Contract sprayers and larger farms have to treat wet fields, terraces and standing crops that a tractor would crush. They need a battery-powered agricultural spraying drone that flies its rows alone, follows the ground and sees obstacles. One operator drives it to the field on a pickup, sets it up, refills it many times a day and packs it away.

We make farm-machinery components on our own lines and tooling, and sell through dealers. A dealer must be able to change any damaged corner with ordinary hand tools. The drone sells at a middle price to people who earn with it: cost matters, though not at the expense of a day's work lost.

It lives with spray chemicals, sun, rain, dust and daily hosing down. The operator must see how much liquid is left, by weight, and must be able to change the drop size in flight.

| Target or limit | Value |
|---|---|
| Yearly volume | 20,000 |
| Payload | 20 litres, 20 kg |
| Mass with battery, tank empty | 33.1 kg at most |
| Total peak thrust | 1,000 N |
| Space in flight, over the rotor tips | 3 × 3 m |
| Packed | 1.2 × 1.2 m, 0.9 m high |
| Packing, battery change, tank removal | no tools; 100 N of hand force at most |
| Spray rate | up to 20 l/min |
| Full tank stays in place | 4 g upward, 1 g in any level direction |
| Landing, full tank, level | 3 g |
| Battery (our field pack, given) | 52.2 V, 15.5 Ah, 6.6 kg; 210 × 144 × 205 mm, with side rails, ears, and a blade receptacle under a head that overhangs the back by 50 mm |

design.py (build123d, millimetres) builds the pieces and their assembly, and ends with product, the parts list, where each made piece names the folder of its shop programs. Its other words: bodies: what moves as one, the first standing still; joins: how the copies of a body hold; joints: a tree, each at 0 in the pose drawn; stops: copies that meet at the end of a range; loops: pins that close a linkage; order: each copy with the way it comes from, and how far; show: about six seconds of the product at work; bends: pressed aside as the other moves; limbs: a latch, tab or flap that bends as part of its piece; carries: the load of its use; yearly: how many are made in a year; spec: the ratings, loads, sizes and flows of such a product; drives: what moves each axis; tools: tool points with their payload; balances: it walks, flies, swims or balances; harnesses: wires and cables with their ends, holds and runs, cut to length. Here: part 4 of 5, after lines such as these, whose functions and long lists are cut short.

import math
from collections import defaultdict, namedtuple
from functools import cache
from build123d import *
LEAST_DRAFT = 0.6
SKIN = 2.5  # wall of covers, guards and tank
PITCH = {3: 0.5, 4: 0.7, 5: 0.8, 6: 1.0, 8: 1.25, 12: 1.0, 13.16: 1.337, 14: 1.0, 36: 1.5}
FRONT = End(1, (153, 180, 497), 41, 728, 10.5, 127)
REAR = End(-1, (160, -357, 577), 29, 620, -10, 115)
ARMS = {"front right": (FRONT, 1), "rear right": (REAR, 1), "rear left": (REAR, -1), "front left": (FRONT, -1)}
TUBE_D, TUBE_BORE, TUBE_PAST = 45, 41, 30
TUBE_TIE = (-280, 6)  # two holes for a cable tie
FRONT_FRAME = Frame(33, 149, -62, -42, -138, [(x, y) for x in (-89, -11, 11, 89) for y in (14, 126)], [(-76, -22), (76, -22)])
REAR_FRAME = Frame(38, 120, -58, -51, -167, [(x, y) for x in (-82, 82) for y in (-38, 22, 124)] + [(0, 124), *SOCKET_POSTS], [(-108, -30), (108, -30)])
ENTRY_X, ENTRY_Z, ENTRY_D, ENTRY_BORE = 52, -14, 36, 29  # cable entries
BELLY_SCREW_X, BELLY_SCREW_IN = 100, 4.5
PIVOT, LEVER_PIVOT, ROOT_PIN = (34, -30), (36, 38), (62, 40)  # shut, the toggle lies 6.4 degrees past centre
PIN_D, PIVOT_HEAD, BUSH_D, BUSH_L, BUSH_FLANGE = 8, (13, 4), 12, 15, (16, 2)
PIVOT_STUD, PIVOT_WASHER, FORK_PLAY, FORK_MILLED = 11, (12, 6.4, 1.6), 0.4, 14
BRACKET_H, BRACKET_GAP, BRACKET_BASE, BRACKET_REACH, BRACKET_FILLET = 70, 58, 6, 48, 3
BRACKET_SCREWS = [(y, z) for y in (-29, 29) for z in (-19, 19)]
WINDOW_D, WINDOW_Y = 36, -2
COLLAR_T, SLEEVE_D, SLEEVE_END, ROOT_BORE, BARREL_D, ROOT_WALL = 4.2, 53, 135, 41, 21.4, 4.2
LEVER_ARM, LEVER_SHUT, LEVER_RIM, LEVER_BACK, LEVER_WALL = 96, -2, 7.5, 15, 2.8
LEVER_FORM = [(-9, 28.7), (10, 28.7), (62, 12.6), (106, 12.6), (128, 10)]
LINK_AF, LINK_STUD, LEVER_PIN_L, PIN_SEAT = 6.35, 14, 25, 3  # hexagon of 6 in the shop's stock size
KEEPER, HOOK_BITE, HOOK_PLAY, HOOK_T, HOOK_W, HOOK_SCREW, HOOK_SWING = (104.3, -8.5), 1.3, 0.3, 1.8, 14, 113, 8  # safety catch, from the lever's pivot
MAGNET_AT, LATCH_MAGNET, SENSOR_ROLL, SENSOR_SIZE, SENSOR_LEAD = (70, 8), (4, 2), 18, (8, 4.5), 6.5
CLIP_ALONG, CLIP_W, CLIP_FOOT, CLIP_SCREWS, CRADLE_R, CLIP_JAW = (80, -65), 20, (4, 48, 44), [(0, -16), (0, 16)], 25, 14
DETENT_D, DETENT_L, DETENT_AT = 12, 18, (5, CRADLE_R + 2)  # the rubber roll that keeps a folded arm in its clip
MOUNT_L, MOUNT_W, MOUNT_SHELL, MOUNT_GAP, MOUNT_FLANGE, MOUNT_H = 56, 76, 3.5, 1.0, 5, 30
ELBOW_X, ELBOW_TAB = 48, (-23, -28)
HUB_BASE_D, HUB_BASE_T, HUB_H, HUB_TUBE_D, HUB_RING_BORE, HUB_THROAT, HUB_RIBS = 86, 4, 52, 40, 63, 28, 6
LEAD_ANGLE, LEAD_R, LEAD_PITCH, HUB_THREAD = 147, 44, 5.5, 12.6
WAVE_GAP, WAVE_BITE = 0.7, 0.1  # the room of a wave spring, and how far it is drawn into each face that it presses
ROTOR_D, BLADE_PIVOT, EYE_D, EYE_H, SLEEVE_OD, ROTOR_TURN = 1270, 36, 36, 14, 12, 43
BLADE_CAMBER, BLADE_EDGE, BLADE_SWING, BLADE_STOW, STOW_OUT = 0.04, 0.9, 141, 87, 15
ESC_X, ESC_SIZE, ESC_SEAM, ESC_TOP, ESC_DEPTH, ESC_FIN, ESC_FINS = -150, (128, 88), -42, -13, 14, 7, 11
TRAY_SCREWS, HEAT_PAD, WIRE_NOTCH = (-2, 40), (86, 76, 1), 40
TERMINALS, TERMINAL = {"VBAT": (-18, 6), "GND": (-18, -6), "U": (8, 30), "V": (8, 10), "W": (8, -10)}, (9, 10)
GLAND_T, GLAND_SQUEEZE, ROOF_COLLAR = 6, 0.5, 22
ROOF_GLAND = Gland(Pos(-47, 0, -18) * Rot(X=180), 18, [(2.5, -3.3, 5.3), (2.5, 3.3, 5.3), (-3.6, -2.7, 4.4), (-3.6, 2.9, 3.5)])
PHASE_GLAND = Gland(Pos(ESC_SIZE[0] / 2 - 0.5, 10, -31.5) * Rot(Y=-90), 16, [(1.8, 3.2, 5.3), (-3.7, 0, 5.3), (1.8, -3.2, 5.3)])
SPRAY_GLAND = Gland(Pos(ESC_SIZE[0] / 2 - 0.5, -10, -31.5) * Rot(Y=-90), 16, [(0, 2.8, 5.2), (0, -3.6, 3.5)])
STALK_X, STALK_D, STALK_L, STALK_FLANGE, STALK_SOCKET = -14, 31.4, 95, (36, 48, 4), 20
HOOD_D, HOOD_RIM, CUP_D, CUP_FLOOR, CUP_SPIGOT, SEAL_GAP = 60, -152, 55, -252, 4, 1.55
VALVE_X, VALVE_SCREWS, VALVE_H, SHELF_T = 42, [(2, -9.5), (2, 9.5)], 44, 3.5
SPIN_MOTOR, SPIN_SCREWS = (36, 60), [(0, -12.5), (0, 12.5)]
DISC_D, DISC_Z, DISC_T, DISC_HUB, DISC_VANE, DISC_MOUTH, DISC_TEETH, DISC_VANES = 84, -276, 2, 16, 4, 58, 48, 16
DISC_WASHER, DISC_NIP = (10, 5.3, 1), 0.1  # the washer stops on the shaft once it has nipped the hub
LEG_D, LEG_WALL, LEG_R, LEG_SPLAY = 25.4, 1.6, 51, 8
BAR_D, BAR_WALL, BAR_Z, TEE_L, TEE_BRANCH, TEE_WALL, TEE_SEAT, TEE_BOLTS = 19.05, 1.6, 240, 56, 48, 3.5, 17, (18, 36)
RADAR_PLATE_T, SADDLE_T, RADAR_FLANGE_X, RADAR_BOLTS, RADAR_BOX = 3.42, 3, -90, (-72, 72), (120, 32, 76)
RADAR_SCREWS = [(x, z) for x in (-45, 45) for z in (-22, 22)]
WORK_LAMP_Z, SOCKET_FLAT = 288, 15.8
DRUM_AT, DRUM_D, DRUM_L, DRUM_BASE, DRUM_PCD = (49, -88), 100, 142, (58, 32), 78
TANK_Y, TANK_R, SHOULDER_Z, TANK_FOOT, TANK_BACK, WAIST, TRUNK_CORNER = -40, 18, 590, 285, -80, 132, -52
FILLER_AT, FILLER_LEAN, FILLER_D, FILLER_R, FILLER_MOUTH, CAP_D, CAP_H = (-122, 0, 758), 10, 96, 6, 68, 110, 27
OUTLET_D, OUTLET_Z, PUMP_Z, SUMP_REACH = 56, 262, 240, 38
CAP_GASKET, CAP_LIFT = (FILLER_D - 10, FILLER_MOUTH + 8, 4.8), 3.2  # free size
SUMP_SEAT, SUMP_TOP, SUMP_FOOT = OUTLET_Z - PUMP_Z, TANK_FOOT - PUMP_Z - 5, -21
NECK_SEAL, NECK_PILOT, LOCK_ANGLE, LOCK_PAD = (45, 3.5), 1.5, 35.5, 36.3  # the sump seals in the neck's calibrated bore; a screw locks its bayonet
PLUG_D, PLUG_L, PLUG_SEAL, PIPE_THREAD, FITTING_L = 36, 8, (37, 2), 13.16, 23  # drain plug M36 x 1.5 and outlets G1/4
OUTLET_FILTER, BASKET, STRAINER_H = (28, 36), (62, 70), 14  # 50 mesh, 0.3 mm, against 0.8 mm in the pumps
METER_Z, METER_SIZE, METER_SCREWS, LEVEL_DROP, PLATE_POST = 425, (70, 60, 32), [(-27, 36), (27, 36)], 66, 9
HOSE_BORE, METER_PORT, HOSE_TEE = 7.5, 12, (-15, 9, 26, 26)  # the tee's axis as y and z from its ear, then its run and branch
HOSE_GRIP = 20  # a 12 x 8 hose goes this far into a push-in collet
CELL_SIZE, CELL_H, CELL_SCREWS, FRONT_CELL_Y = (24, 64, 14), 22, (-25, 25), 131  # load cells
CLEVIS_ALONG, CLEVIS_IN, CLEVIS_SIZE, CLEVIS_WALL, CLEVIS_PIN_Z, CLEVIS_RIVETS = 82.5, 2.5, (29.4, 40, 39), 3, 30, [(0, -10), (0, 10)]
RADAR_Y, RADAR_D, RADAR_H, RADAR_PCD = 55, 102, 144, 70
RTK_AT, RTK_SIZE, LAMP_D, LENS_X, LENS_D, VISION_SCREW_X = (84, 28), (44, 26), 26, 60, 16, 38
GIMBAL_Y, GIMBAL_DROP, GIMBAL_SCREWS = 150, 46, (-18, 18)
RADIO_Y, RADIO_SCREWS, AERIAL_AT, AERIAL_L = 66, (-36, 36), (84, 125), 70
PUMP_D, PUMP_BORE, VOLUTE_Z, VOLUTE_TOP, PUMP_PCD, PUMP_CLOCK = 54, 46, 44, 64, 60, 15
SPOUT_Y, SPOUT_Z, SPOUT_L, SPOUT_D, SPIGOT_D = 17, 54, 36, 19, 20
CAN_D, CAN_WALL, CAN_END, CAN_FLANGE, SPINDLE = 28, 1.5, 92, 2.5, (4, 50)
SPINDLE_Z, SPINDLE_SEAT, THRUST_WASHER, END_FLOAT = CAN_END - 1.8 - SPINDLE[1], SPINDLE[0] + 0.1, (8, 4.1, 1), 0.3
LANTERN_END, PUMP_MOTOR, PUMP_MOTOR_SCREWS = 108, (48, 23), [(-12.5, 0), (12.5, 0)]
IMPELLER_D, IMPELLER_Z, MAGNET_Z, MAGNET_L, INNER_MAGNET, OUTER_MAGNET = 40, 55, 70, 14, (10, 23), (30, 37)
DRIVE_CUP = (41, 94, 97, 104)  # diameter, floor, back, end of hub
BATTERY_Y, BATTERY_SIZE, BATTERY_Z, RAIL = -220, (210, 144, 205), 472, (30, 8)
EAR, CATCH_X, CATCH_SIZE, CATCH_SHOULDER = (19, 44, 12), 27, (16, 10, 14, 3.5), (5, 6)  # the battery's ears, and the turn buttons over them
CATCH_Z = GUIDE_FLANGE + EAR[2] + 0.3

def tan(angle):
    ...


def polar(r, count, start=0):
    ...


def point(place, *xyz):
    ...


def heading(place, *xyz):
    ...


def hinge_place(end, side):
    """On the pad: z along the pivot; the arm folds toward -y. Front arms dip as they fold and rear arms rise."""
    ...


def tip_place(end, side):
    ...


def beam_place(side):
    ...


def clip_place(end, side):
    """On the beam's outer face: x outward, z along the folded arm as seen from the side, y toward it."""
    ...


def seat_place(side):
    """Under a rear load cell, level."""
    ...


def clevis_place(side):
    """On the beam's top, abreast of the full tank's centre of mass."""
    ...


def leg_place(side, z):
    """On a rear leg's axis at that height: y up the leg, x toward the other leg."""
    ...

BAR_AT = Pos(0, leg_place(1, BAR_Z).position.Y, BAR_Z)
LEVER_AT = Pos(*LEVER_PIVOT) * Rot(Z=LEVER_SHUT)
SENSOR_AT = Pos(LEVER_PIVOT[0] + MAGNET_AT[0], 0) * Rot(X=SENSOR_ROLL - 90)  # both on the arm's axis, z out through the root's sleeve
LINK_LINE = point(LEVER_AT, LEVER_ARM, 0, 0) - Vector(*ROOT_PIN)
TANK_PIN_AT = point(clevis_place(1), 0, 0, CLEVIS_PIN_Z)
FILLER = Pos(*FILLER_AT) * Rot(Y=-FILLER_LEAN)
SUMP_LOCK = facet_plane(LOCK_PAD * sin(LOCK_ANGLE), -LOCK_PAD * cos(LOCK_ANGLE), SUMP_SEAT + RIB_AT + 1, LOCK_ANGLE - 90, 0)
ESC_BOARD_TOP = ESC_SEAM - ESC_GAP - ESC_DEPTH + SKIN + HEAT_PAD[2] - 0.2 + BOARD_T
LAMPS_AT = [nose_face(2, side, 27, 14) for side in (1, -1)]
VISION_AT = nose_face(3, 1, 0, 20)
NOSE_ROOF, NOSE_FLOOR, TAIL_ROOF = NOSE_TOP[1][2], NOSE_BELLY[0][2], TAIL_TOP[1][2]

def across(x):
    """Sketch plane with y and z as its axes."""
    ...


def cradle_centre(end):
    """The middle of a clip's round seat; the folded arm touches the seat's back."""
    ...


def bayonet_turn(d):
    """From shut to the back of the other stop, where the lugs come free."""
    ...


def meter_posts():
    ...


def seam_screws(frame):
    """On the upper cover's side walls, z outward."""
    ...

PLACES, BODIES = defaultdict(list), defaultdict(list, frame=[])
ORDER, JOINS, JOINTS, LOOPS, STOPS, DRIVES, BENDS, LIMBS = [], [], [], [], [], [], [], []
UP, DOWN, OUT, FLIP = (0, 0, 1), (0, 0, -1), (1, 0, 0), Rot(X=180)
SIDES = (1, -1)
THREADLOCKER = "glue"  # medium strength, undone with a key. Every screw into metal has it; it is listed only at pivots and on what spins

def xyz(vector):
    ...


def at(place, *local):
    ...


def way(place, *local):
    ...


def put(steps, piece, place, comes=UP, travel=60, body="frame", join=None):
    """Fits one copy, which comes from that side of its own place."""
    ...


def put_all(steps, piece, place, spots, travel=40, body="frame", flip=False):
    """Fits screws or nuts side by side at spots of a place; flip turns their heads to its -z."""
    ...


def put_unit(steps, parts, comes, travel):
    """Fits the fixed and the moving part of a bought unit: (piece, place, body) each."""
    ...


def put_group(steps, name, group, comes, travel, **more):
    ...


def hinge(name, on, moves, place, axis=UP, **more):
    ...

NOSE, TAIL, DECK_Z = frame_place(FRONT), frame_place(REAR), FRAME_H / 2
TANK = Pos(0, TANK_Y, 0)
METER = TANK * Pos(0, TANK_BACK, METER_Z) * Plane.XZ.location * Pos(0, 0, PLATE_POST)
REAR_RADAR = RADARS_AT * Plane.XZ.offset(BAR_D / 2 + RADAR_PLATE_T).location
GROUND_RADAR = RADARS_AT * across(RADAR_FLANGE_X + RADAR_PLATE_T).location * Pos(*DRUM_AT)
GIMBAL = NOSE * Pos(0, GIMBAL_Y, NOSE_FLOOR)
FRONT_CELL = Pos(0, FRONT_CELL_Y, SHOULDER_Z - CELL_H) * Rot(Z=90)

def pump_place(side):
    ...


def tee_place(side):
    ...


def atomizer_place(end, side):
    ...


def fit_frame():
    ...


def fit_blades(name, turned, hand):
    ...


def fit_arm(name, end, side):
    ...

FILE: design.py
def fit_corner(name, end, side):
    arm, lever, link, place = name + " arm", name + " lever", name + " link", hinge_place(end, side)
    upright = Pos() if side == end.way else FLIP

    def pivot_bolt(spot):
        put(ORDER, "Pivot bolt", place * Pos(*spot) * upright * Pos(0, 0, BRACKET_H / 2), travel=90)
        below = place * Pos(*spot) * upright * FLIP * Pos(0, 0, BRACKET_H / 2)
        put(ORDER, "Pivot washer", below, travel=20)
        put(ORDER, "Lock nut M6", below * Pos(0, 0, PIVOT_WASHER[2]), travel=20)

    clip_at = clip_place(end, side)
    clip = put(ORDER, "Front arm clip" if end is FRONT else "Rear arm clip", clip_at, OUT)
    put_all(ORDER, "Unit screw", clip_at * across(CLIP_FOOT[0] - CLIP_SCREWS[1][1] * tan(LEAST_DRAFT)).location, CLIP_SCREWS)
    x, y = cradle_centre(end)
    bumper = put(ORDER, "Clip bumper", clip_at * Pos(x, y, -DETENT_L / 2) * Pos(*DETENT_AT), travel=25, join=(clip, "press"))
    bracket = put(ORDER, "Hinge bracket", place, OUT)
    put_all(ORDER, "Bracket screw", place * across(BRACKET_BASE).location, BRACKET_SCREWS, 70)
    steps, root, tube, turned = fit_arm(name, end, side)
    put_group(ORDER, arm, steps, way(place, *OUT), 60)
    pivot_bolt(PIVOT)
    line = place * Pos(*ROOT_PIN) * Rot(Z=math.degrees(math.atan2(LINK_LINE.Y, LINK_LINE.X)))
    put(ORDER, "Root pin", line, body=link)
    stud = put(ORDER, "Latch link", line * Rot(Y=90), travel=30, body=link)  # set to push with 1,000 N, and reset in service
    channel = put(handle := [], "Latch lever", place * LEVER_AT * Rot(X=-90), body=lever)
    put(handle, "Latch magnet", place * LEVER_AT * Pos(MAGNET_AT[0], -LEVER_RIM, MAGNET_AT[1]) * Rot(X=-90), DOWN, 20, lever, (channel, "glue"))  # 2.4 mm off its sensor, 10 at dead centre
    put(handle, "Lever pin", line * Pos(LINK_LINE.length, 0), body=link)
    ORDER.extend([{"group": lever, "steps": handle}, {"put": ["@" + lever], "path": [xyz(heading(line, *OUT) * 1.5), xyz(heading(line, 0, 1, 0) * 50)]}])
    pivot_bolt(LEVER_PIVOT)
    put(ORDER, "Link screw", line * Pos(LINK_LINE.length + PIN_SEAT, 0) * Rot(Y=90), travel=30, body=link, join=(stud, THREADLOCKER))
    catch = put(ORDER, "Safety catch", place * LEVER_AT, OUT, 26, lever)
    put(ORDER, "Short tapping screw", place * LEVER_AT * Pos(HOOK_SCREW, LEVER_BACK) * Rot(X=-90), travel=15, body=lever)
    LIMBS.append({"name": name + " catch", "of": catch, "box": [[LEVER_ARM, -14, -HOOK_W], [LEVER_FORM[-1][0] + 1, 4, HOOK_W]],
                  "at": at(place * LEVER_AT, KEEPER[0] + HOOK_PLAY + HOOK_T / 2, 4, 0), "axis": way(place, *UP), "range": [0, HOOK_SWING]})
    front = name.replace("rear", "front")
    ahead = stowed(front, FRONT, side) | {front + " catch": HOOK_SWING, front + " toggle": toggle_travel(FRONT)}
    hinge(name + " fold", "frame", arm, place * Pos(*PIVOT), DOWN, range=[-0.25, end.fold])  # -0.25: the toggle's squeeze at dead centre
    hinge(name + " latch", "frame", lever, place * Pos(*LEVER_PIVOT))  # the hand works this lever; its range is given at the toggle
    hinge(name + " toggle", lever, link, line * Pos(LINK_LINE.length, 0), range=[0, toggle_travel(end)], after=stowed(name, end, side) | {name + " catch": HOOK_SWING} | (ahead if end is REAR else {}))
    LOOPS.append({"between": [link, arm], "at": xyz(line.position), "axis": way(place, *UP)})
    STOPS.extend([{"joint": name + " fold", "at": 0, "between": [root, bracket]}, {"joint": name + " fold", "at": end.fold, "between": [tube, clip]},
                  {"joint": name + " toggle", "at": 0, "between": [channel, root]}])
    BENDS.append([bumper, tube])
    return turned


def toggle_travel(end):
    """The link's swing on its lever, from locked past centre to the folded arm."""
    def knee(fold):
        span = (point(Pos(*PIVOT) * Rot(Z=-fold) * Pos(*PIVOT).inverse(), *ROOT_PIN) - Vector(*LEVER_PIVOT)).length
        return math.degrees(math.acos((LEVER_ARM ** 2 + LINK_LINE.length ** 2 - span ** 2) / (2 * LEVER_ARM * LINK_LINE.length)))
    return math.floor(100 * (knee(0) + knee(end.fold))) / 100


def stowed(name, end, side):
    """The rotor's and blades' angles for folding: both blades lie back along the arm."""
    turn = 90 + side * end.way * (end.sweep + ROTOR_TURN - STOW_OUT)
    return {name + " rotor": side * end.way * turn, name + " blade A": BLADE_STOW, name + " blade B": -BLADE_STOW}


def fit_covers():
    steps = []
    cover = put(steps, "Nose cover", NOSE)
    put(steps, "Front radar", NOSE * Pos(0, RADAR_Y, NOSE_ROOF))
    put_all(steps, "Radar screw", NOSE * Pos(0, RADAR_Y, NOSE_ROOF - SKIN), polar(RADAR_PCD / 2, 4, 45), flip=True)
    put(steps, "Vision unit", NOSE * VISION_AT, DOWN, 20)
    put_all(steps, "Unit screw", NOSE * VISION_AT, [(side * VISION_SCREW_X, 0) for side in SIDES])
    for place in LAMPS_AT:
        put(steps, "Headlamp", NOSE * place, join=(cover, "glue"))
    put_group(ORDER, "nose cover", steps, UP, 200)
    steps = []
    put(steps, "Tail cover", TAIL)
    spots = [(side * RTK_AT[0], RTK_AT[1]) for side in SIDES]
    put_all(steps, "RTK antenna", TAIL * Pos(0, 0, TAIL_ROOF), spots)
    put_all(steps, "Antenna nut", TAIL * Pos(0, 0, TAIL_ROOF - SKIN), spots, flip=True)
    ORDER.extend([{"group": "tail cover", "steps": steps}, {"put": ["@tail cover"], "path": [[0, 0, 45], [0, -10, 0], [0, 0, 120]]}])
    for place, frame in ((NOSE, FRONT_FRAME), (TAIL, REAR_FRAME)):
        put_all(ORDER, "Frame screw", place * Pos(0, 0, DECK_Z + SKIN), frame.cover_tabs)


def fit_bellies():
    steps, floor = [], NOSE * Pos(0, 0, NOSE_FLOOR)
    put(steps, "Nose belly", NOSE)
    spots = [(side * AERIAL_AT[0], AERIAL_AT[1]) for side in SIDES]
    put_all(steps, "Aerial", floor, spots, flip=True)
    put_all(steps, "Antenna nut", floor * Pos(0, 0, SKIN), spots)
    put(steps, "Radio", floor * Pos(0, RADIO_Y, SKIN))
    unit = put_unit(steps, [("Camera gimbal", GIMBAL, "frame"), ("Camera", GIMBAL * Pos(0, 0, -GIMBAL_DROP), "camera")], DOWN, 30)
    put_all(steps, "Unit screw", floor, [(x, RADIO_Y) for x in RADIO_SCREWS], flip=True)
    put_all(steps, "Unit screw", GIMBAL * Pos(0, 0, SKIN), [(x, 0) for x in GIMBAL_SCREWS])
    put_group(ORDER, "nose belly", steps, DOWN, 60)
    put(ORDER, "Tail belly", TAIL, DOWN)
    for place, frame in ((NOSE, FRONT_FRAME), (TAIL, REAR_FRAME)):
        put_all(ORDER, "Frame screw", place * Pos(0, frame.wall_y - BELLY_SCREW_IN, -DECK_Z - SKIN), [(side * BELLY_SCREW_X, 0) for side in SIDES], 80, flip=True)
        for screw in seam_screws(frame):
            put(ORDER, "Short tapping screw", place * screw, travel=12)
    hinge("camera tilt", "frame", "camera", GIMBAL * Pos(22, 0, -GIMBAL_DROP), OUT, range=[-90, 20])
    DRIVES.append({"joint": "camera tilt", "by": unit, "rated": 0.03, "peak": 0.08, "speed": 300})


def fit_pump(steps, name, side):
    place, screws = pump_place(side), polar(PUMP_PCD / 2, 3, 90)
    wet, wheel, dry = [], [], []
    put(steps, "Spindle", place * Pos(0, 0, SPINDLE_Z))
    put(steps, "Thrust washer", place * Pos(0, 0, IMPELLER_Z - END_FLOAT - THRUST_WASHER[2]))
    put(wet, "Pump can", place)
    put(wet, "Pump seal", place * Pos(0, 0, VOLUTE_TOP - 2.2), DOWN, 20)
    impeller = put(wheel, "Impeller", place, body=name)
    inner = put(wheel, "Impeller magnet", place * Pos(0, 0, MAGNET_Z), body=name, join=(impeller, "glue"))
    put_group(steps, name + " impeller", wheel, way(place, *UP), 60)
    put_group(steps, name + " can", wet, way(place, *UP), 40)
    motor, cup_steps = place * Pos(0, 0, LANTERN_END), []
    put(dry, "Pump lantern", place)
    unit = put_unit(dry, [("Pump motor", motor, "frame"), ("Pump shaft", motor * Rot(Z=90), name)], UP, 40)
    put_all(dry, "Unit screw", motor * Pos(0, 0, -3), PUMP_MOTOR_SCREWS, 60, flip=True)
    cup = put(cup_steps, "Drive cup", place * Rot(Z=90), body=name)
    outer = put(cup_steps, "Drive magnet", place * Pos(0, 0, MAGNET_Z), DOWN, body=name, join=(cup, "glue"))
    put_group(dry, name + " cup", cup_steps, way(place, *DOWN), 60)
    put(dry, "Set screw", place * Pos(0, 7, sum(DRIVE_CUP[2:]) / 2) * Rot(X=-90), travel=30, body=name, join=(cup, THREADLOCKER))
    put_group(steps, name + " drive", dry, way(place, *UP), 40)
    put_all(steps, "Pump screw", place * Pos(0, 0, VOLUTE_TOP + CAN_FLANGE + 3.5), screws)
    JOINS.append([inner, outer, "magnet"])  # they turn as one through the can's wall without touching
    hinge(name, "frame", name, place * Pos(0, 0, MAGNET_Z), DOWN)
    DRIVES.append({"joint": name, "by": unit, "rated": 0.12, "peak": 0.25, "speed": 9000 * 6})


def fit_tank():
    steps, sump_steps, cap_steps = [], [], []
    tank = put(steps, "Tank", TANK)
    put(steps, "Meter plate", METER * Pos(0, 0, -PLATE_POST), join=(tank, "weld"))  # hot-plate
    for side in SIDES:
        put(steps, "Tank lug", Pos(side * TANK_PIN_AT.X, TANK_PIN_AT.Y, SHOULDER_Z) * FLIP, join=(tank, "weld"))  # hot-plate, in a jig that stops on the cells' three seats
    put(steps, "Flowmeter", METER)
    put(steps, "Level sensor", METER * Pos(*meter_posts()[-2]))
    put(steps, "Tank socket", METER * Pos(*meter_posts()[-1]))
    put_all(steps, "Short tapping screw", METER * Pos(0, 0, 3), meter_posts())
    sump = put(sump_steps, "Sump", TANK * Pos(0, 0, PUMP_Z))
    for side in SIDES:
        put(sump_steps, "Pump housing", pump_place(side), join=(sump, "weld"))  # hot-plate, on the spigot's end
        put(sump_steps, "Pump fitting", pump_place(side) * across(SPOUT_L).location * Pos(SPOUT_Y, SPOUT_Z), travel=20)
    put(sump_steps, "Neck seal", TANK * Pos(0, 0, OUTLET_Z + NECK_PILOT + NECK_SEAL[1] / 2), join=(sump, "press"))  # stretched over the spigot; the liquid presses it onto its step
    put_group(steps, "sump", sump_steps, DOWN, 40, turn={"at": at(TANK, 0, 0, OUTLET_Z), "axis": DOWN, "angle": 100})
    put(steps, "Sump screw", TANK * Pos(0, 0, PUMP_Z) * SUMP_LOCK.location, travel=12)
    drain = TANK * Pos(0, 0, PUMP_Z + SUMP_FOOT)  # the filter drops out behind the plug, with pumps, hoses and leads in place
    put(steps, "Outlet filter", drain * Pos(0, 0, PLUG_L + OUTLET_FILTER[1]), DOWN)
    put(plug_steps := [], "Drain plug", drain)
    put(plug_steps, "Plug seal", drain * Pos(0, 0, -SEAL_GAP / 2))
    put_group(steps, "drain plug", plug_steps, DOWN, 20)
    for side, name in zip(SIDES, ("right pump", "left pump")):
        fit_pump(steps, name, side)
    strainer = put(steps, "Strainer", TANK * FILLER, join=(tank, "rests"))
    put(steps, "Strainer basket", TANK * FILLER * Pos(0, 0, 4.6 - STRAINER_H), travel=100, join=(strainer, "rests"))
    cap = put(cap_steps, "Tank cap", TANK * FILLER * Pos(0, 0, CAP_LIFT), body="filler cap")
    gasket = put(cap_steps, "Cap gasket", TANK * FILLER * Pos(0, 0, CAP_LIFT - CAP_GASKET[2]), DOWN, body="filler cap", join=(cap, "press"))  # closed-cell EPDM, stretched over the spigot
    put_group(steps, "filler cap", cap_steps, way(FILLER, *UP), 50, turn={"at": at(TANK * FILLER, 0, 0, 0), "axis": way(FILLER, *UP), "angle": 100})
    hinge("filler cap", "frame", "filler cap", TANK * FILLER, range=[0, bayonet_turn(FILLER_D)], holds_by=[gasket, tank])  # at the end of its turn it lifts off
    put_group(ORDER, "tank", steps, UP, 560)
    JOINS.extend([tank, f"Load cell-{k}", "rests"] for k in (1, 2, 3))
    for n, side in enumerate(SIDES, 1):
        cheek = clevis_place(side) * Pos(side * CLEVIS_SIZE[0] / 2, 0, CLEVIS_PIN_Z) * Rot(Y=90 * side)
        put(ORDER, "Tank pin", cheek, travel=45, join=(f"Tank clevis-{n}", "snap"))  # its balls spring out behind the inner cheek


def fit_battery():
    """In use the catches stay on, and a quarter turn frees the battery; they are fitted shut and so after it"""
    battery = put(ORDER, "Battery", Pos(0, BATTERY_Y, BATTERY_Z), travel=320)
    for n, (guide, name) in enumerate(zip(PLACES["Battery guide"], ("right battery catch", "left battery catch")), 1):
        place = guide * Pos(CATCH_X, 0, CATCH_Z)
        catch = put(ORDER, "Battery catch", place, body=name)
        washer = put(ORDER, "Catch wave washer", place * Pos(0, 0, CATCH_SHOULDER[1] - WAVE_GAP))
        put(ORDER, "Catch screw", place, join=(f"Catch insert-{n}", THREADLOCKER))
        hinge(name, "frame", name, place * Pos(0, 0, CATCH_SIZE[3]), holds_by=[washer, catch])
        JOINS.append([battery, f"Battery guide-{n}", "rests"])


fit_frame()
ROTORS = {name: fit_corner(name, end, side) for name, (end, side) in ARMS.items()}
fit_covers()
fit_tank()
fit_bellies()
for arm_name, (arm_end, arm_side) in ARMS.items():
    hinge(arm_name + " rotor", arm_name + " arm", arm_name + " rotor", ROTORS[arm_name] * Pos(0, 0, HUB_H / 2), (0, 0, arm_side * arm_end.way))
    fit_blades(arm_name, ROTORS[arm_name], arm_side * arm_end.way)
fit_battery()


# The boards' sockets: kind, place on the component side, nets in pin order

VOLTS, ROTOR_AMPS, PHASE_AMPS, SPIN_AMPS, PUMP_AMPS, VALVE_AMPS = 52.2, 30, 40, 3.6, 2.1, 0.08
AUX, FLIGHT_NODE = " GND AUXH AUXL", " GND CANH CANL"
FLIGHT_TRUNK, SPRAY_TRUNK = "+12V_FLY" + FLIGHT_NODE + " THROTTLE1 THROTTLE2 THROTTLE3 THROTTLE4", "VPUMP_R GND VPUMP_L GND +12V_NOSE" + AUX

SOCKETS = {
    "Controller board": {"J2": ("GH", -47, 4, "CANH CANL THROTTLE GND"), "J4": ("PH", 19, -34, "VSPIN VSPIN GND GND SPIN"), "J5": ("PH", 36, -34, "VVALVE VALVE"),
                         "J6": ("GH", -47, -4, "+3V3_LATCH GND LATCH")},
    "Power board": {"J2": ("XT90", 40, 68, "GND VBAT"), "J3": ("XT90", 65, 68, "GND VBAT"), "J4": ("XT90", -65, 68, "GND VBAT"), "J5": ("XT90", -40, 68, "GND VBAT"),
                    **{f"J{5 + n}": ("JWPF", x, y, f"CANH CANL THROTTLE{n} GND") for n, (x, y) in enumerate([(30, 42), (53, 32), (-53, 32), (-30, 42)], 1)},
                    "J10": ("JWPF", -15, 78, FLIGHT_TRUNK), "J12": ("JWPF", 15, 78, SPRAY_TRUNK), "J13": ("JWPF", 12, 60, "+12V_REAR" + AUX), "J14": ("JWPF", -12, 60, "+12V_GROUND" + AUX),
                    "J15": ("JWPF", 12, 46, "+12V_LAMP LAMP"), "J16": ("JWPF", 12, 28, "+12V_RTK" + FLIGHT_NODE), "J17": ("JWPF", -12, 28, "+12V_RTK" + FLIGHT_NODE)},
    "Spray board": {"J1": ("JWPF", 0, 30, SPRAY_TRUNK), "J2": ("JWPF", 24, 50, "+12V_NOSE" + AUX),
                    "J3": ("JWPF", -16, 10, "VPUMP_R GND PUMP_R +12V_TANK GND FLOW_R FLOW_L -"), "J4": ("JWPF", 20, 10, "VPUMP_L GND PUMP_L +12V_TANK GND LEVEL"),
                    **{ref: ("JWPF", x, -10, f"+3V3 GND CELL_{cell}+ CELL_{cell}-") for ref, x, cell in (("J5", 0, "F"), ("J6", -20, "R"), ("J8", 28, "L"))},
                    "J7": ("JWPF", -20, 50, "+12V_LAMP LAMP")},
    "Flight board": {"J1": ("JWPF", 0, 30, FLIGHT_TRUNK), "J2": ("JWPF", -24, -6, "+12V_RADAR" + AUX), "J3": ("JWPF", 0, 52, "+12V_VISION" + AUX),
                     "J4": ("JWPF", -24, 24, "+12V_RADIO GND RADIO_TX RADIO_RX TILT -"), "J5": ("JWPF", -24, 50, "+12V_NOSE" + AUX), "J7": ("JWPF", 20, 50, "+12V_LAMP LAMP")},
}


# Wiring and hoses

HARNESSES = []
POWER, SPRAY, FLIGHT = "Power board-1", "Spray board-1", "Flight board-1"
RAILS = {"VBAT": "red", "VSPIN": "red", "VPUMP": "red", "VVALVE": "red", "+12V": "orange", "+3V3": "pink", "GND": "black", "LAMP": "blue", "VALVE": "blue"}
SIGNAL_COLOURS, SIGNAL_AMPS = ("white", "green", "yellow", "grey", "violet", "brown"), 0.02
TRUNK, DATA, SENSOR, PAIR = "8x0.25 screened twisted pair cable", "4x0.14 screened twisted pair cable", "3x0.14 cable", "2x0.14 cable"
ARM_HOSE, PUMP_HOSE = 10, 12
BEAM_TIES, LEG_TIES = {"rear": -96, "middle": 53, "front": 113}, {"upper": 440, "lower": 330}
LANES = {"supply": (18.2, 16), "trunk": (16.7, 4), "hose": (18.2, -19), "spray": (18.6, -8), "cell": (15, -8)}  # inward and up from a beam's axis
BACK = (-1, 0, 0)


def plug(board, ref, **more):
    return {"board": board, "ref": ref, **more}


def lead(copy, place, spot, out, by="lead", **more):
    return {"on": copy, "by": by, "at": at(place, *spot), "out": way(place, *out), **more}


def number(side):
    return SIDES.index(side) + 1


def mirrored(side, *spots):
    return [[side * x, y, z] for x, y, z in spots]


def through(place, *spots):
    return [at(place, *spot) for spot in spots]


def lane(name, side, along):
    inward, up = LANES[name]
    return at(beam_place(side), -side * inward, along, up)


def beam_tie(name, side, station, shift=0, **more):
    return {"tie": "Right beam-1" if side > 0 else "Left beam-1", "at": lane(name, side, BEAM_TIES[station] + shift), "along": way(beam_place(side), 0, 1, 0), **more}


def leg_tie(side, station, bundle):
    place = leg_place(side, LEG_TIES[station])
    return {"tie": f"Hoop leg-{number(side)}", "at": at(place, (LEG_D + bundle) / 2, 0, 0), "along": way(place, 0, 1, 0)}


def grommet_way(end, side, x, z):
    """From under a cover into the frame, x outward and z up from the grommet's middle."""
    wall = (FRONT_FRAME if end is FRONT else REAR_FRAME).wall_y
    return [[side * (ENTRY_X + x), end.pad[1] + end.way * (wall + y), end.pad[2] + ENTRY_Z + z] for y in (5, -9)]


def cores(socket, amps, first=1, count=None, far=1):
    """Net, pin at the board, pin at the far end, colour and current, for a row of a socket's pins."""
    nets = SOCKETS[socket["board"].rsplit("-", 1)[0]][socket["ref"]][3].split()[first - 1:][:count]
    rail = lambda net: RAILS.get(net.split("_")[0])
    return [[net, str(first + k), str(far + k), rail(net) or SIGNAL_COLOURS[k % 6], amps if rail(net) else SIGNAL_AMPS] for k, net in enumerate(nets) if net != "-"]


def cable(kind, ends, start, stop, *rating):
    return {"kind": kind, "from": start, "to": stop, "cores": cores(ends[start], *rating)}


def singles(size, ends, start, stop, amps):
    return [[net, f"{start}.{near}", f"{stop}.{far}", f"{size} {colour}", current] for net, near, far, colour, current in cores(ends[start], amps)]


def harness(name, after, ends, runs, lengths, holds=None, cover=None, **conductors):
    """Each run lists its ends, holds and points; lengths are the free lengths between the ends and holds, in turn."""
    lengths = iter(lengths)
    runs = [[part for stop in run[:-1] for part in ([stop, next(lengths)] if isinstance(stop, str) else [stop])] + run[-1:] for run in runs]
    HARNESSES.append({"name": name, "after": after, "ends": ends, "holds": holds or {}, "runs": [{"via": run, "cover": cover} if cover else run for run in runs], **conductors})


def braid(runs, first, last):
    """Sleeves a run between two of its holds."""
    k, run = next((k, run) for k, run in enumerate(runs) if first in run)
    start, stop = run.index(first), run.index(last)
    runs[k:k + 1] = [run[:start + 1], {"via": run[start:stop + 1], "cover": "braid"}, run[stop:]]


def unit_lead(name, after, socket, unit, points, lengths, kind, amps, holds=None):
    ends = {"board": socket, "unit": unit}
    harness(name, after, ends, [["board", *points, "unit"]], lengths, holds, cables=[cable(kind, ends, "board", "unit", amps)])


def hose(name, after, d, inlet, outlet, points, lengths, holds=None):
    harness(name, after, {"in": inlet, "out": outlet}, [["in", *points, "out"]], lengths, holds, cables=[{"kind": "white PU hose", "d": d, "from": "in", "to": "out"}])


def tee_port(side, along, **more):
    """along: 1 the front port, -1 the rear one, 0 the branch."""
    y, z, run, branch = HOSE_TEE
    spot, out = ((-side * along * run, y, z), (-side * along, 0, 0)) if along else ((0, y - branch, z), (0, -1, 0))
    return lead(f"Hose tee-{number(side)}", tee_place(side), spot, out, "fitting", **more)


def wire_arm(name, n, end, side):
    tip, root, spray, board = tip_place(end, side), hinge_place(end, side), atomizer_place(end, side), f"Controller board-{n}"
    bench, fitted, up = f"@{name} motor", {"after": f"@{name} arm"}, side * end.way
    window = lambda z: through(root, (-10, WINDOW_Y, up * z), (BRACKET_BASE, WINDOW_Y, up * z), (BRACKET_REACH, 0, up * z), (SLEEVE_END, 0, up * z))
    esc, tube = tip * Pos(ESC_X, 0), f"{'Front' if end is FRONT else 'Rear'} tube-{number(side)}"
    seal = lambda gland, k: through(esc * gland.place, *[(*gland.holes[k][:2], z) for z in (-1, GLAND_T + 1)])

    def lug(net, *out):
        terminal = f"Power terminal-{len(TERMINALS) * (n - 1) + list(TERMINALS).index(net) + 1}"
        return lead(terminal, esc, (*TERMINALS[net], ESC_BOARD_TOP + TERMINAL[1]), out, "ring M4", row=way(tip, *UP), fitted_in_place=True)

    ends = {"power": plug(POWER, f"J{n + 1}", **fitted), "bus": plug(POWER, f"J{n + 5}", **fitted),
            "plus": lug("VBAT", -1, -0.1, 0), "minus": lug("GND", -1, 0.1, 0), "node": plug(board, "J2", fitted_in_place=True),
            "latch": plug(board, "J6", fitted_in_place=True), "sensor": lead(f"Latch sensor-{n}", root * SENSOR_AT, (2, 0, TUBE_BORE / 2 - 2.3), OUT)}
    entry = grommet_way(REAR, side, -7 * end.way, -2)
    holds = {"fork": {"at": entry[0], "along": [0, 1, 0]},
             "slot": {"tie": tube, "at": at(tip, TUBE_TIE[0], 0, -15), "along": way(tip, *OUT), "after": f"@{name} controller"}}
    if end is FRONT:
        holds |= {station: beam_tie("supply", side, station, 1, **fitted) for station in BEAM_TIES}
        frame_way = [*mirrored(side, (58, -340, 562), (100, -314, 566), (136, -288, 572)), lane("supply", side, -150), *BEAM_TIES, *mirrored(side, (132, 85, 514), (100, 126, 518), (70, 158, 518), (96, 166, 506), (124, 160, 504))]
    else:
        frame_way = mirrored(side, (68, -345, 578), (92, -322, 594), (124, -334, 590))
    runs = [["power", "fork"], ["bus", "fork"], ["fork", entry[1], *frame_way, *window(7), at(tip, -400, 10, 0), "slot"]]
    tails = [("plus", -212, 5, 0), ("minus", -213, -9, 1), ("node", -222, 4, -7), ("latch", -222, -4, -8)]
    runs += [["slot", at(tip, x, y, z), *seal(ROOF_GLAND, k), to] for k, (to, x, y, z) in enumerate(tails)]
    runs.append(["sensor", at(root * SENSOR_AT, 90, 0, 17), "slot"])
    wires = [["VBAT", "power.2", "plus.1", "AWG10 silicone red", ROTOR_AMPS + SPIN_AMPS], ["GND", "power.1", "minus.1", "AWG10 silicone black", ROTOR_AMPS + SPIN_AMPS]]
    command = cable(DATA, ends, "bus", "node", SIGNAL_AMPS)
    command["cores"][2][0] += ">THROTTLE"
    lengths = (80, 80, 285, 150, 60, 730, 135, 138, 118, 113, 365) if end is FRONT else (80, 71, 570, 135, 138, 118, 113, 257)
    harness(name + " supply", bench, ends, runs, lengths, holds, wires=wires, cables=[command, cable(SENSOR, ends, "latch", "sensor", SIGNAL_AMPS)])
    if end is FRONT:
        braid(HARNESSES[-1]["runs"], "rear", "front")  # against chafing on the side beam

    (x, y), = polar(LEAD_R, 1, LEAD_ANGLE)
    ends = {net: lug(net, 1, lean, 0) for net, lean in zip("UVW", (-0.5, 0, 0.5))} | {"stator": lead(f"Stator-{n}", tip, (x, y, MOUNT_H), DOWN, row=way(tip, y, -x, 0), pitch=LEAD_PITCH)}
    wires = [[net, f"{net}.1", f"stator.{k}", "AWG10 silicone " + colour, PHASE_AMPS] for k, (net, colour) in enumerate(zip("UVW", ("yellow", "blue", "brown")), 1)]
    holds = {"fork": {"at": at(tip, -66, 13, -30), "along": way(tip, 1, 0.4, 0.2)}}
    runs = [[net, *seal(PHASE_GLAND, k)[::-1], "fork"] for k, net in enumerate("UVW")] + [["fork", at(tip, -43, 31, -8), "stator"]]
    harness(name + " phases", bench, ends, runs, (72, 69, 73, 81), holds, wires=wires)

    motor = lead(f"Atomizer motor-{n}", spray, (0, 0, CUP_FLOOR + SKIN + SPIN_MOTOR[1]), UP, "M12 5")
    points = [at(tip, -118, -23, -28), *seal(SPRAY_GLAND, 0)[::-1], *through(tip, (-45, -1, -38), (STALK_X - 11, 0, -39), (STALK_X, 0, -56), (STALK_X + 6, 0, -132), (STALK_X, 0, -180))]
    unit_lead(name + " atomizer lead", bench, plug(board, "J4", fitted_in_place=True), motor, points, [300], "5x0.25 cable", SPIN_AMPS / 2)

    valve = spray * Pos(VALVE_X, 0, HOOD_RIM + SHELF_T)
    points = [at(tip, -108, -24, -32), *seal(SPRAY_GLAND, 1)[::-1], *through(tip, (-30, -11, -39), (20, -9, -39), (36, -9, -52), (46, -9, -95))]
    unit_lead(name + " valve lead", bench, plug(board, "J5", fitted_in_place=True), lead(f"Valve-{n}", valve, (17, 0, 34), UP, "M8 3"), points, [265], PAIR, VALVE_AMPS)

    elbow = f"Hose elbow-{n}"
    hose(name + " drop hose", f"@{name} hood", ARM_HOSE, lead(elbow, tip, (ELBOW_X, 0, ELBOW_TAB[1] - 4), DOWN, "fitting"), lead(f"Valve-{n}", valve, (0, 0, VALVE_H), UP, "fitting"), [], [124])
    if end is FRONT:
        holds, points = {"tie": beam_tie("hose", side, "middle", 4, **fitted)}, ["tie", lane("hose", side, 110), *mirrored(side, (130, 80, 462), (104, 116, 432), (96, 140, 455), (118, 152, 484))]
    else:
        holds, points = {}, mirrored(side, (136, -250, 526), (112, -300, 530), (116, -334, 556))
    hose(name + " arm hose", f"@{name} cap", ARM_HOSE, tee_port(side, end.way, **fitted), lead(elbow, tip, (TUBE_PAST + 1, 0, 0), BACK, "fitting"),
         points + window(-7) + through(tip, (-400, -11, 0), (-280, 0, 8), (-100, 0, 4)), (83, 1105) if end is FRONT else [945], holds)


def wire_frame():
    for side, name, socket, board, amps in ((1, "spray trunk", "J12", SPRAY, PUMP_AMPS), (-1, "flight trunk", "J10", FLIGHT, 1)):
        ends = {"power": plug(POWER, socket), "nose": plug(board, "J1")}
        holds = {station: beam_tie("trunk", side, station, -2) for station in BEAM_TIES}
        run = ["power", *mirrored(side, (22, -462, 574)), *grommet_way(REAR, side, -2, 9), *mirrored(side, (48, -340, 552), (100, -308, 552), (136, -284, 559)), lane("trunk", side, -150), *BEAM_TIES,
               *mirrored(side, (132, 80, 502), (100, 120, 496), (58, 165, 488)), *grommet_way(FRONT, side, -7, 2)[::-1], *mirrored(side, (48, 262, 492)), "nose"]
        harness(name, "Flight board-1", ends, [run], (420, 150, 60, 335), holds, cables=[cable(TRUNK, ends, "power", "nose", amps)])
    ends = {"spray": plug(SPRAY, "J2"), "flight": plug(FLIGHT, "J5")}
    harness("board link", "Flight board-1", ends, [["spray", [0, 300, 505], "flight"]], [85], cover="twisted", wires=singles("AWG24", ends, "spray", "flight", 1.7))
    points = [[50, 240, 510], *grommet_way(FRONT, 1, 0, 10), [62, 172, 520], [98, 128, 523], [108, 104, 545], [80, 124, 570]]
    unit_lead("front cell lead", "Flight board-1", plug(SPRAY, "J5"), lead("Load cell-3", FRONT_CELL, (0, -CELL_SIZE[1] / 2, 3), (0, -1, 0)), points, [310], DATA, SIGNAL_AMPS)

    ends = {"J13": plug(POWER, "J13"), "J14": plug(POWER, "J14"), "rear": lead("Rear radar-1", REAR_RADAR, (-RADAR_BOX[0] / 2, 20, 14), BACK, after="Rear radar-1"),
            "ground": lead("Ground radar-1", GROUND_RADAR, (0, DRUM_BASE[0] / 2, -18), (0, 1, 0))}
    holds = {"fork": {"at": [-35, -430, 558], "along": [-0.6, 0.8, 0]}} | {station: leg_tie(-1, station, 8) for station in LEG_TIES}
    holds["bar"] = {"tie": "Crossbar-1", "at": at(BAR_AT, -140, 0, BAR_D / 2 + 4.5), "along": OUT}
    runs = [["J13", [8, -460, 588], "fork"], ["J14", "fork"], ["fork", *grommet_way(REAR, -1, 0, -10), [-70, -355, 545], [-135, -305, 490], "upper", "lower", "bar"],
            ["bar", "rear"], ["bar", [-106, -328, 236], "ground"]]
    harness("rear radars", "Flight board-1", ends, runs, (95, 78, 265, 118, 105, 90, 115), holds, cables=[cable(DATA, ends, "J13", "rear", 0.33), cable(DATA, ends, "J14", "ground", 0.83)])
    lamp = lead("Work lamp-1", leg_place(1, WORK_LAMP_Z), (-LEG_D / 2 - 4, 20, 18), OUT)
    points = [[20, -440, 565], *grommet_way(REAR, 1, 0, -11), [75, -360, 535], [138, -305, 490], "tie", at(leg_place(1, 335), 10, 0, 12)]
    unit_lead("work lamp lead", "Flight board-1", plug(POWER, "J15"), lamp, points, (335, 165), PAIR, 0.5, {"tie": leg_tie(1, "upper", 4)})


def wire_covers():
    for side in SIDES:
        n, word = number(side), "right" if side > 0 else "left"
        antenna = lead(f"RTK antenna-{number(-side)}", TAIL, (-side * RTK_AT[0], RTK_AT[1], TAIL_ROOF - 11), DOWN)
        points = [*mirrored(side, (26, -446, 596)), "rib", *mirrored(side, (110, -440, 616), (100, -402, 636))]
        holds = {"rib": {"by": "tape", "on": "Rear frame-1", "at": [side * 82, -462, 609], "along": OUT}}
        unit_lead(word + " RTK lead", "@tail cover", plug(POWER, f"J{15 + n}"), antenna, points, (105, 120), "4x0.14 twisted pair cable", 0.08, holds)
        lamp = lead(f"Headlamp-{n}", NOSE * LAMPS_AT[n - 1], (0, 0, -18), DOWN)
        unit_lead(word + " headlamp lead", "@nose cover", plug(SPRAY if side > 0 else FLIGHT, "J7"), lamp, mirrored(side, (78, 314, 512)), [90], PAIR, 0.25)
        floor = NOSE * Pos(0, 0, NOSE_FLOOR)
        ends = {"radio": lead("Radio-1", floor, (side * (RADIO_SCREWS[1] + 5), RADIO_Y + 12, SKIN + 8), (side, 0, 0), "SMA"), "aerial": lead(f"Aerial-{n}", floor, (side * AERIAL_AT[0], AERIAL_AT[1], 11), UP)}
        harness(word + " aerial lead", "Radio-1", ends, [["radio", *mirrored(side, (82, 264, 412), (86, 290, 428)), "aerial"]], [105], cables=[{"kind": "coax", "d": 1.8, "from": "radio", "to": "aerial"}])
    radar = lead("Front radar-1", NOSE, (0, RADAR_Y, NOSE_ROOF), DOWN)
    unit_lead("front radar lead", "@nose cover", plug(FLIGHT, "J2"), radar, [[-34, 250, 505], [-14, 248, 478], [4, 240, 505], [0, 235, 550]], [310], DATA, 1)
    unit_lead("vision lead", "@nose cover", plug(FLIGHT, "J3"), lead("Vision unit-1", NOSE * VISION_AT, (50, -4, -SKIN - 20), DOWN), [], [78], DATA, 0.25)
    ends = {"board": plug(FLIGHT, "J4"), "radio": lead("Radio-1", floor, (-33, RADIO_Y + 12, SKIN + 14), UP, "JST GH 5", row=[1, 0, 0])}
    harness("radio lead", "@tank", ends, [["board", [-36, 310, 470], "radio"]], [200], cover="twisted", wires=singles("AWG26", ends, "board", "radio", 0.75))
    ends = {"radio": lead("Radio-1", floor, (0, RADIO_Y + 22, SKIN + 6), (0, 1, 0), "JST GH 4", row=[1, 0, 0]), "gimbal": lead("Camera gimbal-1", GIMBAL, (0, 0, 0), UP)}
    nets = (("+12V", "orange", 0.25), ("GND", "black", 0.25), ("VIDEO", "yellow", SIGNAL_AMPS), ("TILT", "white", SIGNAL_AMPS))
    wires = [[net, f"radio.{k}", f"gimbal.{k}", "AWG26 " + colour, amps] for k, (net, colour, amps) in enumerate(nets, 1)]
    harness("camera lead", "Camera gimbal-1", ends, [["radio", at(GIMBAL, 0, -14, 22), "gimbal"]], [80], cover="twisted", wires=wires)


def wire_tank():
    (w, h, t), (level_at, box) = METER_SIZE, [METER * Pos(*post) for post in meter_posts()[-2:]]
    ends = {"right": plug(SPRAY, "J3"), "left": plug(SPRAY, "J4"), "scale": plug(SPRAY, "J6"), "tank": lead("Tank socket-1", box, (20, 17, 5), OUT, "M17 13", after="@tank")}
    holds = {"fork": {"at": [50, 232, 477], "along": [0, 1, 0.3]}}
    runs, cables, pin = [["right", "fork"], ["left", "fork"], ["scale", "fork"]], [], 1
    units = {"right pump": ("right", "3x0.25 cable", PUMP_AMPS, 1, 3), "flowmeter": ("right", "4x0.14 cable", 0.08, 4, 4),
             "left pump": ("left", "3x0.25 cable", PUMP_AMPS, 1, 3), "level sensor": ("left", SENSOR, SIGNAL_AMPS, 4, 3)}
    for socket, kind, amps, first, count in units.values():
        cables.append(cable(kind, ends, socket, "tank", amps, first, count, pin))
        pin += count

    def tank_lead(name, spot, out, unit, points, lengths, ties=None):
        socket, kind, *rating = units[name]
        through_box = [[net, far, far, colour, amps] for net, near, far, colour, amps in cores(ends[socket], *rating)]
        harness(name + " lead", "@left pump drive", {"box": lead("Tank socket-1", box, spot, out), "unit": unit}, [["box", *points, "unit"]], lengths, ties,
                cables=[{"kind": kind, "from": "box", "to": "unit", "cores": through_box}])

    tank_lead("flowmeter", (11, 30, 0), (0, 1, 0), lead("Flowmeter-1", METER, (w / 2, 20, 5), OUT), [[56, -129, 420]], [75])
    tank_lead("level sensor", (-8, 17, 0), BACK, lead("Level sensor-1", level_at, (7, 17, 0), OUT), [[0, -129, 368]], [66])
    for side, word in zip(SIDES, ("right", "left")):
        n, pump = number(side), pump_place(side)
        motor = lead(f"Pump motor-{n}", pump, (PUMP_MOTOR[0] / 2, 0, LANTERN_END + 12), OUT, "M12 3")
        if side > 0:
            tank_lead("right pump", (12, 4, 10), (0, -1, 0), motor, [], [155])
        else:
            tank_lead("left pump", (11, 4, -2), (0, -1, 0), motor, ["wall"], (75, 160), {"wall": {"by": "tape", "on": "Tank-1", "at": [-10, TANK_Y + TANK_BACK - 2.3, 336], "along": OUT}})
        hose(word + " pump hose", f"@{word} pump drive", PUMP_HOSE, lead(f"Pump fitting-{n}", pump, (SPOUT_L + FITTING_L - HOSE_GRIP, SPOUT_Y, SPOUT_Z), OUT, "fitting"),
             lead("Flowmeter-1", METER, (side * METER_PORT, HOSE_GRIP - h / 2 - METER_PORT, t / 2), (0, -1, 0), "fitting"), [], [215 if side > 0 else 186])
        hose(word + " meter hose", "@tank", PUMP_HOSE, lead("Flowmeter-1", METER, (side * (w / 2 + METER_PORT - HOSE_GRIP), 0, t / 2), (side, 0, 0), "fitting"), tee_port(side, 0), [], [152])

    cell = lambda side: lead(f"Load cell-{number(side)}", seat_place(side), (0, -CELL_SIZE[1] / 2, 3), (0, -1, 0))
    ties = lambda name, side: {station: beam_tie(name, side, station, -5) for station in ("front", "middle")}
    to_beam = lambda side: [*grommet_way(FRONT, side, 0, -8), *mirrored(side, (60, 170, 476), (98, 122, 484), (131, 80, 489)), "front", "middle"]
    to_cell = lambda side: mirrored(side, (136, -85, 526), (138, -130, 545), (154, -130, 568))
    unit_lead("left cell lead", "Flight board-1", plug(SPRAY, "J8"), cell(-1), [[-5, 252, 476], *to_beam(-1), *to_cell(-1)], (375, 60, 170), DATA, SIGNAL_AMPS, ties("cell", -1))
    ends["cell"] = cell(1)
    runs += [["fork", *to_beam(1)], ["middle", *to_cell(1), "cell"], ["middle", [141, -80, 516], [125, -116, 508], [128, -122, 460], [136, -126, 400], "tank"]]
    harness("spray harness", "Flight board-1", ends, runs, (76, 78, 69, 255, 60, 170, 240), holds | ties("spray", 1), "ties", cables=cables + [cable(DATA, ends, "scale", "cell", SIGNAL_AMPS)])


wire_frame()
for arm_number, (arm_name, (arm_end, arm_side)) in enumerate(ARMS.items(), 1):
    wire_arm(arm_name, arm_number, arm_end, arm_side)
wire_covers()
wire_tank()


# Materials, finishes and what is bought

CAST, ALLOY, NYLON, STEEL = "aluminium A380", "aluminium 6061-T6", "PA6-GF30", "stainless steel"
BLACK, CHARCOAL, GREY, LIGHT_GREY, WHITE = "#1f2022 plastic", "#3a3c3f plastic", "#a9a8a8 plastic", "#cfd0ce plastic", "#f3f2ec plastic"
BLACK_PAINT, SILVER_PAINT, ANODISED = "#26272a paint", "#b9bcbf paint", "black anodised"
ROTOR_UNIT = "frameless brushless outrunner motor 100 x 32, 59 rpm/V, 52 V, 5250 W peak"
SPIN_UNIT = "sealed brushless motor 36 x 60 with driver, 52 V 190 W, 15000 rpm"
PUMP_UNIT = "sealed brushless motor 48 x 23 with driver, 52 V 110 W, 9000 rpm"
CAMERA_UNIT = "one-axis gimbal camera with servo motor, 12 V 3 W"


def made(folder, material, finish, **more):
    return {"folder": folder, "material": material, "finish": finish, **more}


def bought(name, grams, finish, **more):
    return {"bought": name, "grams": grams, "finish": finish, **more}


def fastener(name):
    return {"bought": name, "material": "stainless steel 304", "finish": STEEL}


def thread(d, start, length, male=False):
    x, y, z = start
    return {"male": male, "d": d, "pitch": PITCH[d], "from": xyz((x, y, z)), "to": xyz((x, y, z + length))}


TUBE_THREADS = [thread(4, (ESC_X + x, 0, -TUBE_D / 2), 6) for x in TRAY_SCREWS]
PIECES = {
    "Rear frame": made("rear_frame", CAST, BLACK_PAINT),
    "Front frame": made("front_frame", CAST, BLACK_PAINT),
    "Right beam": made("right_beam", ALLOY, ANODISED),
    "Left beam": made("left_beam", ALLOY, ANODISED),
    "Beam spacer": made("beam_spacer", ALLOY, ANODISED),
    "Hoop leg": made("hoop_leg", ALLOY, ANODISED),
    "Crossbar": made("crossbar", ALLOY, ANODISED),
    "Tee shell": made("tee_shell", NYLON, BLACK),
    "Tee cap": made("tee_cap", NYLON, BLACK),
    "Front right leg socket": made("front_right_leg_socket", CAST, BLACK_PAINT),
    "Front left leg socket": made("front_left_leg_socket", CAST, BLACK_PAINT),
    "Rear right leg socket": made("rear_right_leg_socket", CAST, BLACK_PAINT),
    "Rear left leg socket": made("rear_left_leg_socket", CAST, BLACK_PAINT),
    "Radar bracket": made("radar_bracket", "aluminium 5052-H32", "#8d9194 paint"),
    "Right tank seat": made("right_tank_seat", NYLON, BLACK),
    "Left tank seat": made("left_tank_seat", NYLON, BLACK),
    "Tank clevis": made("tank_clevis", ALLOY, ANODISED),
    "Battery guide": made("battery_guide", NYLON, BLACK),
    "Battery catch": made("battery_catch", NYLON, BLACK),
    "Front arm clip": made("front_arm_clip", NYLON, BLACK),
    "Rear arm clip": made("rear_arm_clip", NYLON, BLACK),
    "Hinge bracket": made("hinge_bracket", ALLOY, ANODISED),
    "Arm root": made("arm_root", NYLON, CHARCOAL),
    "Latch lever": made("latch_lever", CAST, BLACK_PAINT),
    "Safety catch": made("safety_catch", "acetal (POM)", BLACK),
    "Latch link": made("latch_link", "stainless steel 303", STEEL, threads=[thread(4, (0, 0, -PIN_D / 2), LINK_STUD - 1.6, True)]),
    "Root pin": made("root_pin", "stainless steel 420", STEEL, threads=[{"male": False, "d": 4, "pitch": PITCH[4], "from": [-PIN_D / 2, 0, 0], "to": [PIN_D / 2, 0, 0]}]),
    "Lever pin": made("lever_pin", "stainless steel 420", STEEL),
    "Pivot bolt": made("pivot_bolt", "stainless steel 420", STEEL, threads=[thread(6, (0, 0, -BRACKET_H - PIVOT_STUD), PIVOT_STUD - PITCH[6], True)]),
    "Motor mount": made("motor_mount", CAST, SILVER_PAINT),
    "Mount cap": made("mount_cap", CAST, SILVER_PAINT),
    "Stator hub": made("stator_hub", CAST, SILVER_PAINT),
    "Rotor bell": made("rotor_bell", CAST, BLACK_PAINT),
    "Motor shaft": made("motor_shaft", "stainless steel 420", STEEL),
    "Fan cover": made("fan_cover", "aluminium 5052-H32", ANODISED),
    "Blade clamp": made("blade_clamp", ALLOY, ANODISED),
    "Blade sleeve": made("blade_sleeve", "sintered stainless steel", STEEL),
    "Blade CCW": made("blade_ccw", NYLON, CHARCOAL),
    "Blade CW": made("blade_cw", NYLON, CHARCOAL),
    "Guard top": made("guard_top", "ASA", CHARCOAL),
    "Guard bottom": made("guard_bottom", "ASA", CHARCOAL),
    "Controller tray": made("controller_tray", "PA6-GF30 V0", CHARCOAL),
    "Controller case": made("controller_case", CAST, "#4a4d50 paint"),
    "Controller gasket": made("controller_gasket", "foam", "black rubber"),
    "Arm light": made("arm_light", "PC", "clear"),
    "Heat pad": made("heat_pad", "silicone", "grey rubber"),
    "Controller board": made("controller_board", "FR4", "green"),
    "Power board": made("power_board", "FR4", "green"),
    "Flight board": made("flight_board", "FR4", "green"),
    "Spray board": made("spray_board", "FR4", "green"),
    "Stalk": made("stalk", NYLON, BLACK),
    "Atomizer hood": made("atomizer_hood", NYLON, CHARCOAL),
    "Atomizer cup": made("atomizer_cup", CAST, "#3a3c3f paint"),
    "Spray disc": made("spray_disc", "acetal (POM)", CHARCOAL),
    "Disc ring": made("disc_ring", "acetal (POM)", CHARCOAL),
    "Feed tube": made("feed_tube", "stainless steel 316", STEEL),
    "Tank": made("tank", "HDPE", WHITE),
    "Tank lug": made("tank_lug", "HDPE", WHITE),
    "Tank cap": made("tank_cap", "PP", "#d9dad6 plastic"),
    "Strainer": made("strainer", "PP", WHITE),
    "Cap gasket": made("cap_gasket", "foam", "black rubber"),
    "Socket gasket": made("socket_gasket", "foam", "black rubber"),
    "Sump": made("sump", "PP-GF30", BLACK),
    "Meter plate": made("meter_plate", "HDPE", CHARCOAL),
    "Pump housing": made("pump_housing", "PP-GF30", BLACK),
    "Pump can": made("pump_can", "PPS-GF40", BLACK),
    "Impeller": made("impeller", "PPS-GF40", BLACK),
    "Drive cup": made("drive_cup", "free-cutting steel 11SMnPb30", "zinc steel"),
    "Pump lantern": made("pump_lantern", NYLON, BLACK),
    "Nose cover": made("nose_cover", "ASA", GREY),
    "Nose belly": made("nose_belly", "ASA", GREY),
    "Tail cover": made("tail_cover", "ASA", GREY),
    "Tail belly": made("tail_belly", "ASA", GREY),
    "Front tube": bought("carbon fibre tube 45 x 41 x 706", 310, "#2b2c2f plastic", material="carbon fibre", threads=TUBE_THREADS),
    "Rear tube": bought("carbon fibre tube 45 x 41 x 598", 262, "#2b2c2f plastic", material="carbon fibre", threads=TUBE_THREADS),
    "Stator": bought(ROTOR_UNIT, 870, "copper"),
    "Magnet ring": bought(ROTOR_UNIT, 480, "#55585c paint"),
    "Bearing outer ring": {"bought": "BEARING 6002"},
    "Bearing inner ring": {"bought": "BEARING 6002"},
    "Wave washer": bought("wave spring 15.3 x 20 x 0.3, stainless, free height 1.2, 90 N/mm", 0.3, STEEL, flexible=True),
    "Circlip": bought("shaft circlip DIN 471 15 x 1, groove 14.3 x 1.1", 0.7, STEEL, flexible=True),
    "Blade washer": bought("ptfe friction washer 12 x 30 x 1", 1.3, WHITE, material="PTFE"),
    "Blade wave washer": bought("wave spring 12.5 x 30 x 0.4, stainless, free height 1.2, 400 N/mm", 1.8, STEEL, flexible=True),
    "Catch wave washer": bought("wave spring 5.3 x 9 x 0.12, stainless, free height 1.1, 45 N/mm", 0.04, STEEL, flexible=True),
    "Catch insert": {"bought": "INSERT M4x8"},
    "Catch screw": bought("shoulder screw 5 x 6, M4, stainless", 3.4, STEEL, material="stainless steel 304", threads=[thread(4, (0, 0, -2), -6, True)]),
    "Saddle washer": bought("saddle washer 16 x 4.5 x 3 for 19 mm tube", 0.9, BLACK, material="PA6"),
    "Pivot bush": bought("flanged solid bronze bush with graphite 8 x 12 x 15, flange 16 x 2", 9, "bronze"),
    "Latch sensor": bought("potted Hall switch 8 x 4.5 with lead, 3.3 V", 1, BLACK),
    "Latch magnet": {"bought": "MAGNET 4x2"},
    "Root rivet": bought("grooved drive rivet ISO 8746 4 x 6, round head, stainless", 1.1, STEEL, material="stainless steel 304"),
    "Clip bumper": bought("rubber cord 12 x 18, 70 Shore A", 2.4, "black rubber", material="rubber EPDM"),
    "Grommet": bought("rubber grommet 29 x 36 x 4", 6, "black rubber", material="rubber EPDM"),
    "Roof gland": bought("slit gland insert 18 x 6 for four cables of 3.5 to 5", 1.2, "black rubber", material="rubber EPDM"),
    "Phase gland": bought("slit gland insert 16 x 6 for three wires of 5", 1.2, "black rubber", material="rubber EPDM"),
    "Spray gland": bought("slit gland insert 16 x 6 for cables of 5 and 3.5", 1.2, "black rubber", material="rubber EPDM"),
    "Power terminal": bought("solder-on screw terminal M4, 9 x 10, tinned brass, 85 A", 4.3, "nickel", material="brass", threads=[thread(4, (0, 0, 0), TERMINAL[1])]),
    "Atomizer motor": bought(SPIN_UNIT, 220, "aluminium", threads=[thread(3, (x, y, 0), 7) for x, y in SPIN_SCREWS]),
    "Atomizer shaft": bought(SPIN_UNIT, 12, STEEL, threads=[thread(5, (0, 0, DISC_Z - CUP_FLOOR + DISC_NIP), -9, True)]),
    "Cup seal": {"bought": "ORING 50x2"},
    "Valve": bought("solenoid valve 52 V 4 W, normally closed, push-in ports for 10 mm hose and 3/8 inch tube, FKM seals", 70, BLACK, threads=[thread(3, (x, y, 0), 8) for x, y in VALVE_SCREWS]),
    "Hose elbow": bought("push-in swivel elbow 10 to 10, stem M14 x 1", 10, WHITE, material="PP", threads=[thread(14, (0, 0, ELBOW_TAB[0]), -9, True)]),
    "Hose tee": bought("push-in tee 10-12-10 with mounting ear", 14, BLACK, material="PP"),
    "Flowmeter": bought("two-channel electromagnetic flowmeter 12 V 1 W, 12 l/min, 12 mm push-in ports", 170, CHARCOAL),
    "Level sensor": bought("capacitive empty-tank sensor 12 V", 8, BLACK),
    "Tank socket": bought("potted junction box with M17 socket, 13 pins, 63 V 3 A", 32, BLACK),
    "Outlet filter": bought("stainless filter cylinder 28 x 36, 50 mesh", 8, STEEL, material="stainless steel 316"),
    "Strainer basket": bought("stainless filter basket 62 x 70, 50 mesh", 30, STEEL, material="stainless steel 316"),
    "Drain plug": bought("winged drain plug M36 x 1.5", 17, BLACK, material="PP", threads=[thread(PLUG_D, (0, 0, 0), PLUG_L, True)]),
    "Plug seal": {"bought": "ORING 37x2"},
    "Neck seal": {"bought": "ORING 45x3.5"},
    "Pump fitting": bought("straight push-in connector, G1/4 stud to 12 mm hose, FKM seals", 12, BLACK, material="PP", threads=[thread(PIPE_THREAD, (0, 0, 0), -7, True)]),
    "Pump motor": bought(PUMP_UNIT, 160, "#56626c paint", threads=[thread(3, (x, y, 0), 7) for x, y in PUMP_MOTOR_SCREWS]),
    "Pump shaft": bought(PUMP_UNIT, 7, STEEL),
    "Impeller magnet": bought("sealed six-pole ring magnet 23 x 10 x 14", 30, BLACK),
    "Drive magnet": bought("six-pole ring magnet 37 x 30 x 14", 38, "nickel"),
    "Spindle": bought("ceramic pump spindle 4 x 50", 2.4, WHITE, material="ceramic"),
    "Thrust washer": bought("ceramic thrust washer 4.1 x 8 x 1", 0.15, WHITE, material="ceramic"),
    "Pump seal": {"bought": "ORING 42.5x2"},
    "Load cell": bought("load cell 30 kg, 3.3 V", 60, BLACK_PAINT),
    "Tank pin": bought("ball lock pin 6 x 30, round handle, stainless, 16 kN double shear", 14.6, STEEL, material="stainless steel 304"),
    "Clevis rivet": bought("dome head blind rivet 4.8 x 12, aluminium with stainless mandrel, grip 6 to 8", 1.4, "aluminium", material="aluminium AlMg3.5", set=True),
    "Battery": bought("lithium battery pack 14S 52.2 V 15.5 Ah with protection board, thermistor, CAN, fuse, power switch and floating receptacle", 6600, "#c9cbcb plastic"),
    "Battery socket": bought("two-pole blade power connector 200 A with two data contacts and guide pins, sealed flanged body", 95, BLACK),
    "Inertial unit": bought("inertial module, two gyro and accelerometer sets on a damped block, SPI, 3.3 V 0.1 W", 22, BLACK),
    "Front radar": bought("phased-array radar 12 V 12 W, gasketed foot", 620, LIGHT_GREY, threads=[thread(4, (x, y, 0), 10) for x, y in polar(RADAR_PCD / 2, 4, 45)]),
    "Ground radar": bought("terrain radar 12 V 10 W", 520, "#9a9d9d plastic", threads=[thread(4, (x, y, 0), 10) for x, y in polar(DRUM_PCD / 2, 3)]),
    "Rear radar": bought("obstacle radar 12 V 4 W", 180, WHITE, threads=[thread(4, (x, y, 0), 10) for x, y in RADAR_SCREWS]),
    "Work lamp": bought("LED work lamp 12 V 6 W with tube clip", 110, CHARCOAL),
    "Headlamp": bought("sealed LED lamp 12 V 3 W", 20, "clear"),
    "Vision unit": bought("stereo camera module 12 V 3 W", 85, BLACK, threads=[thread(3, (side * VISION_SCREW_X, 0, -SKIN), -8) for side in SIDES]),
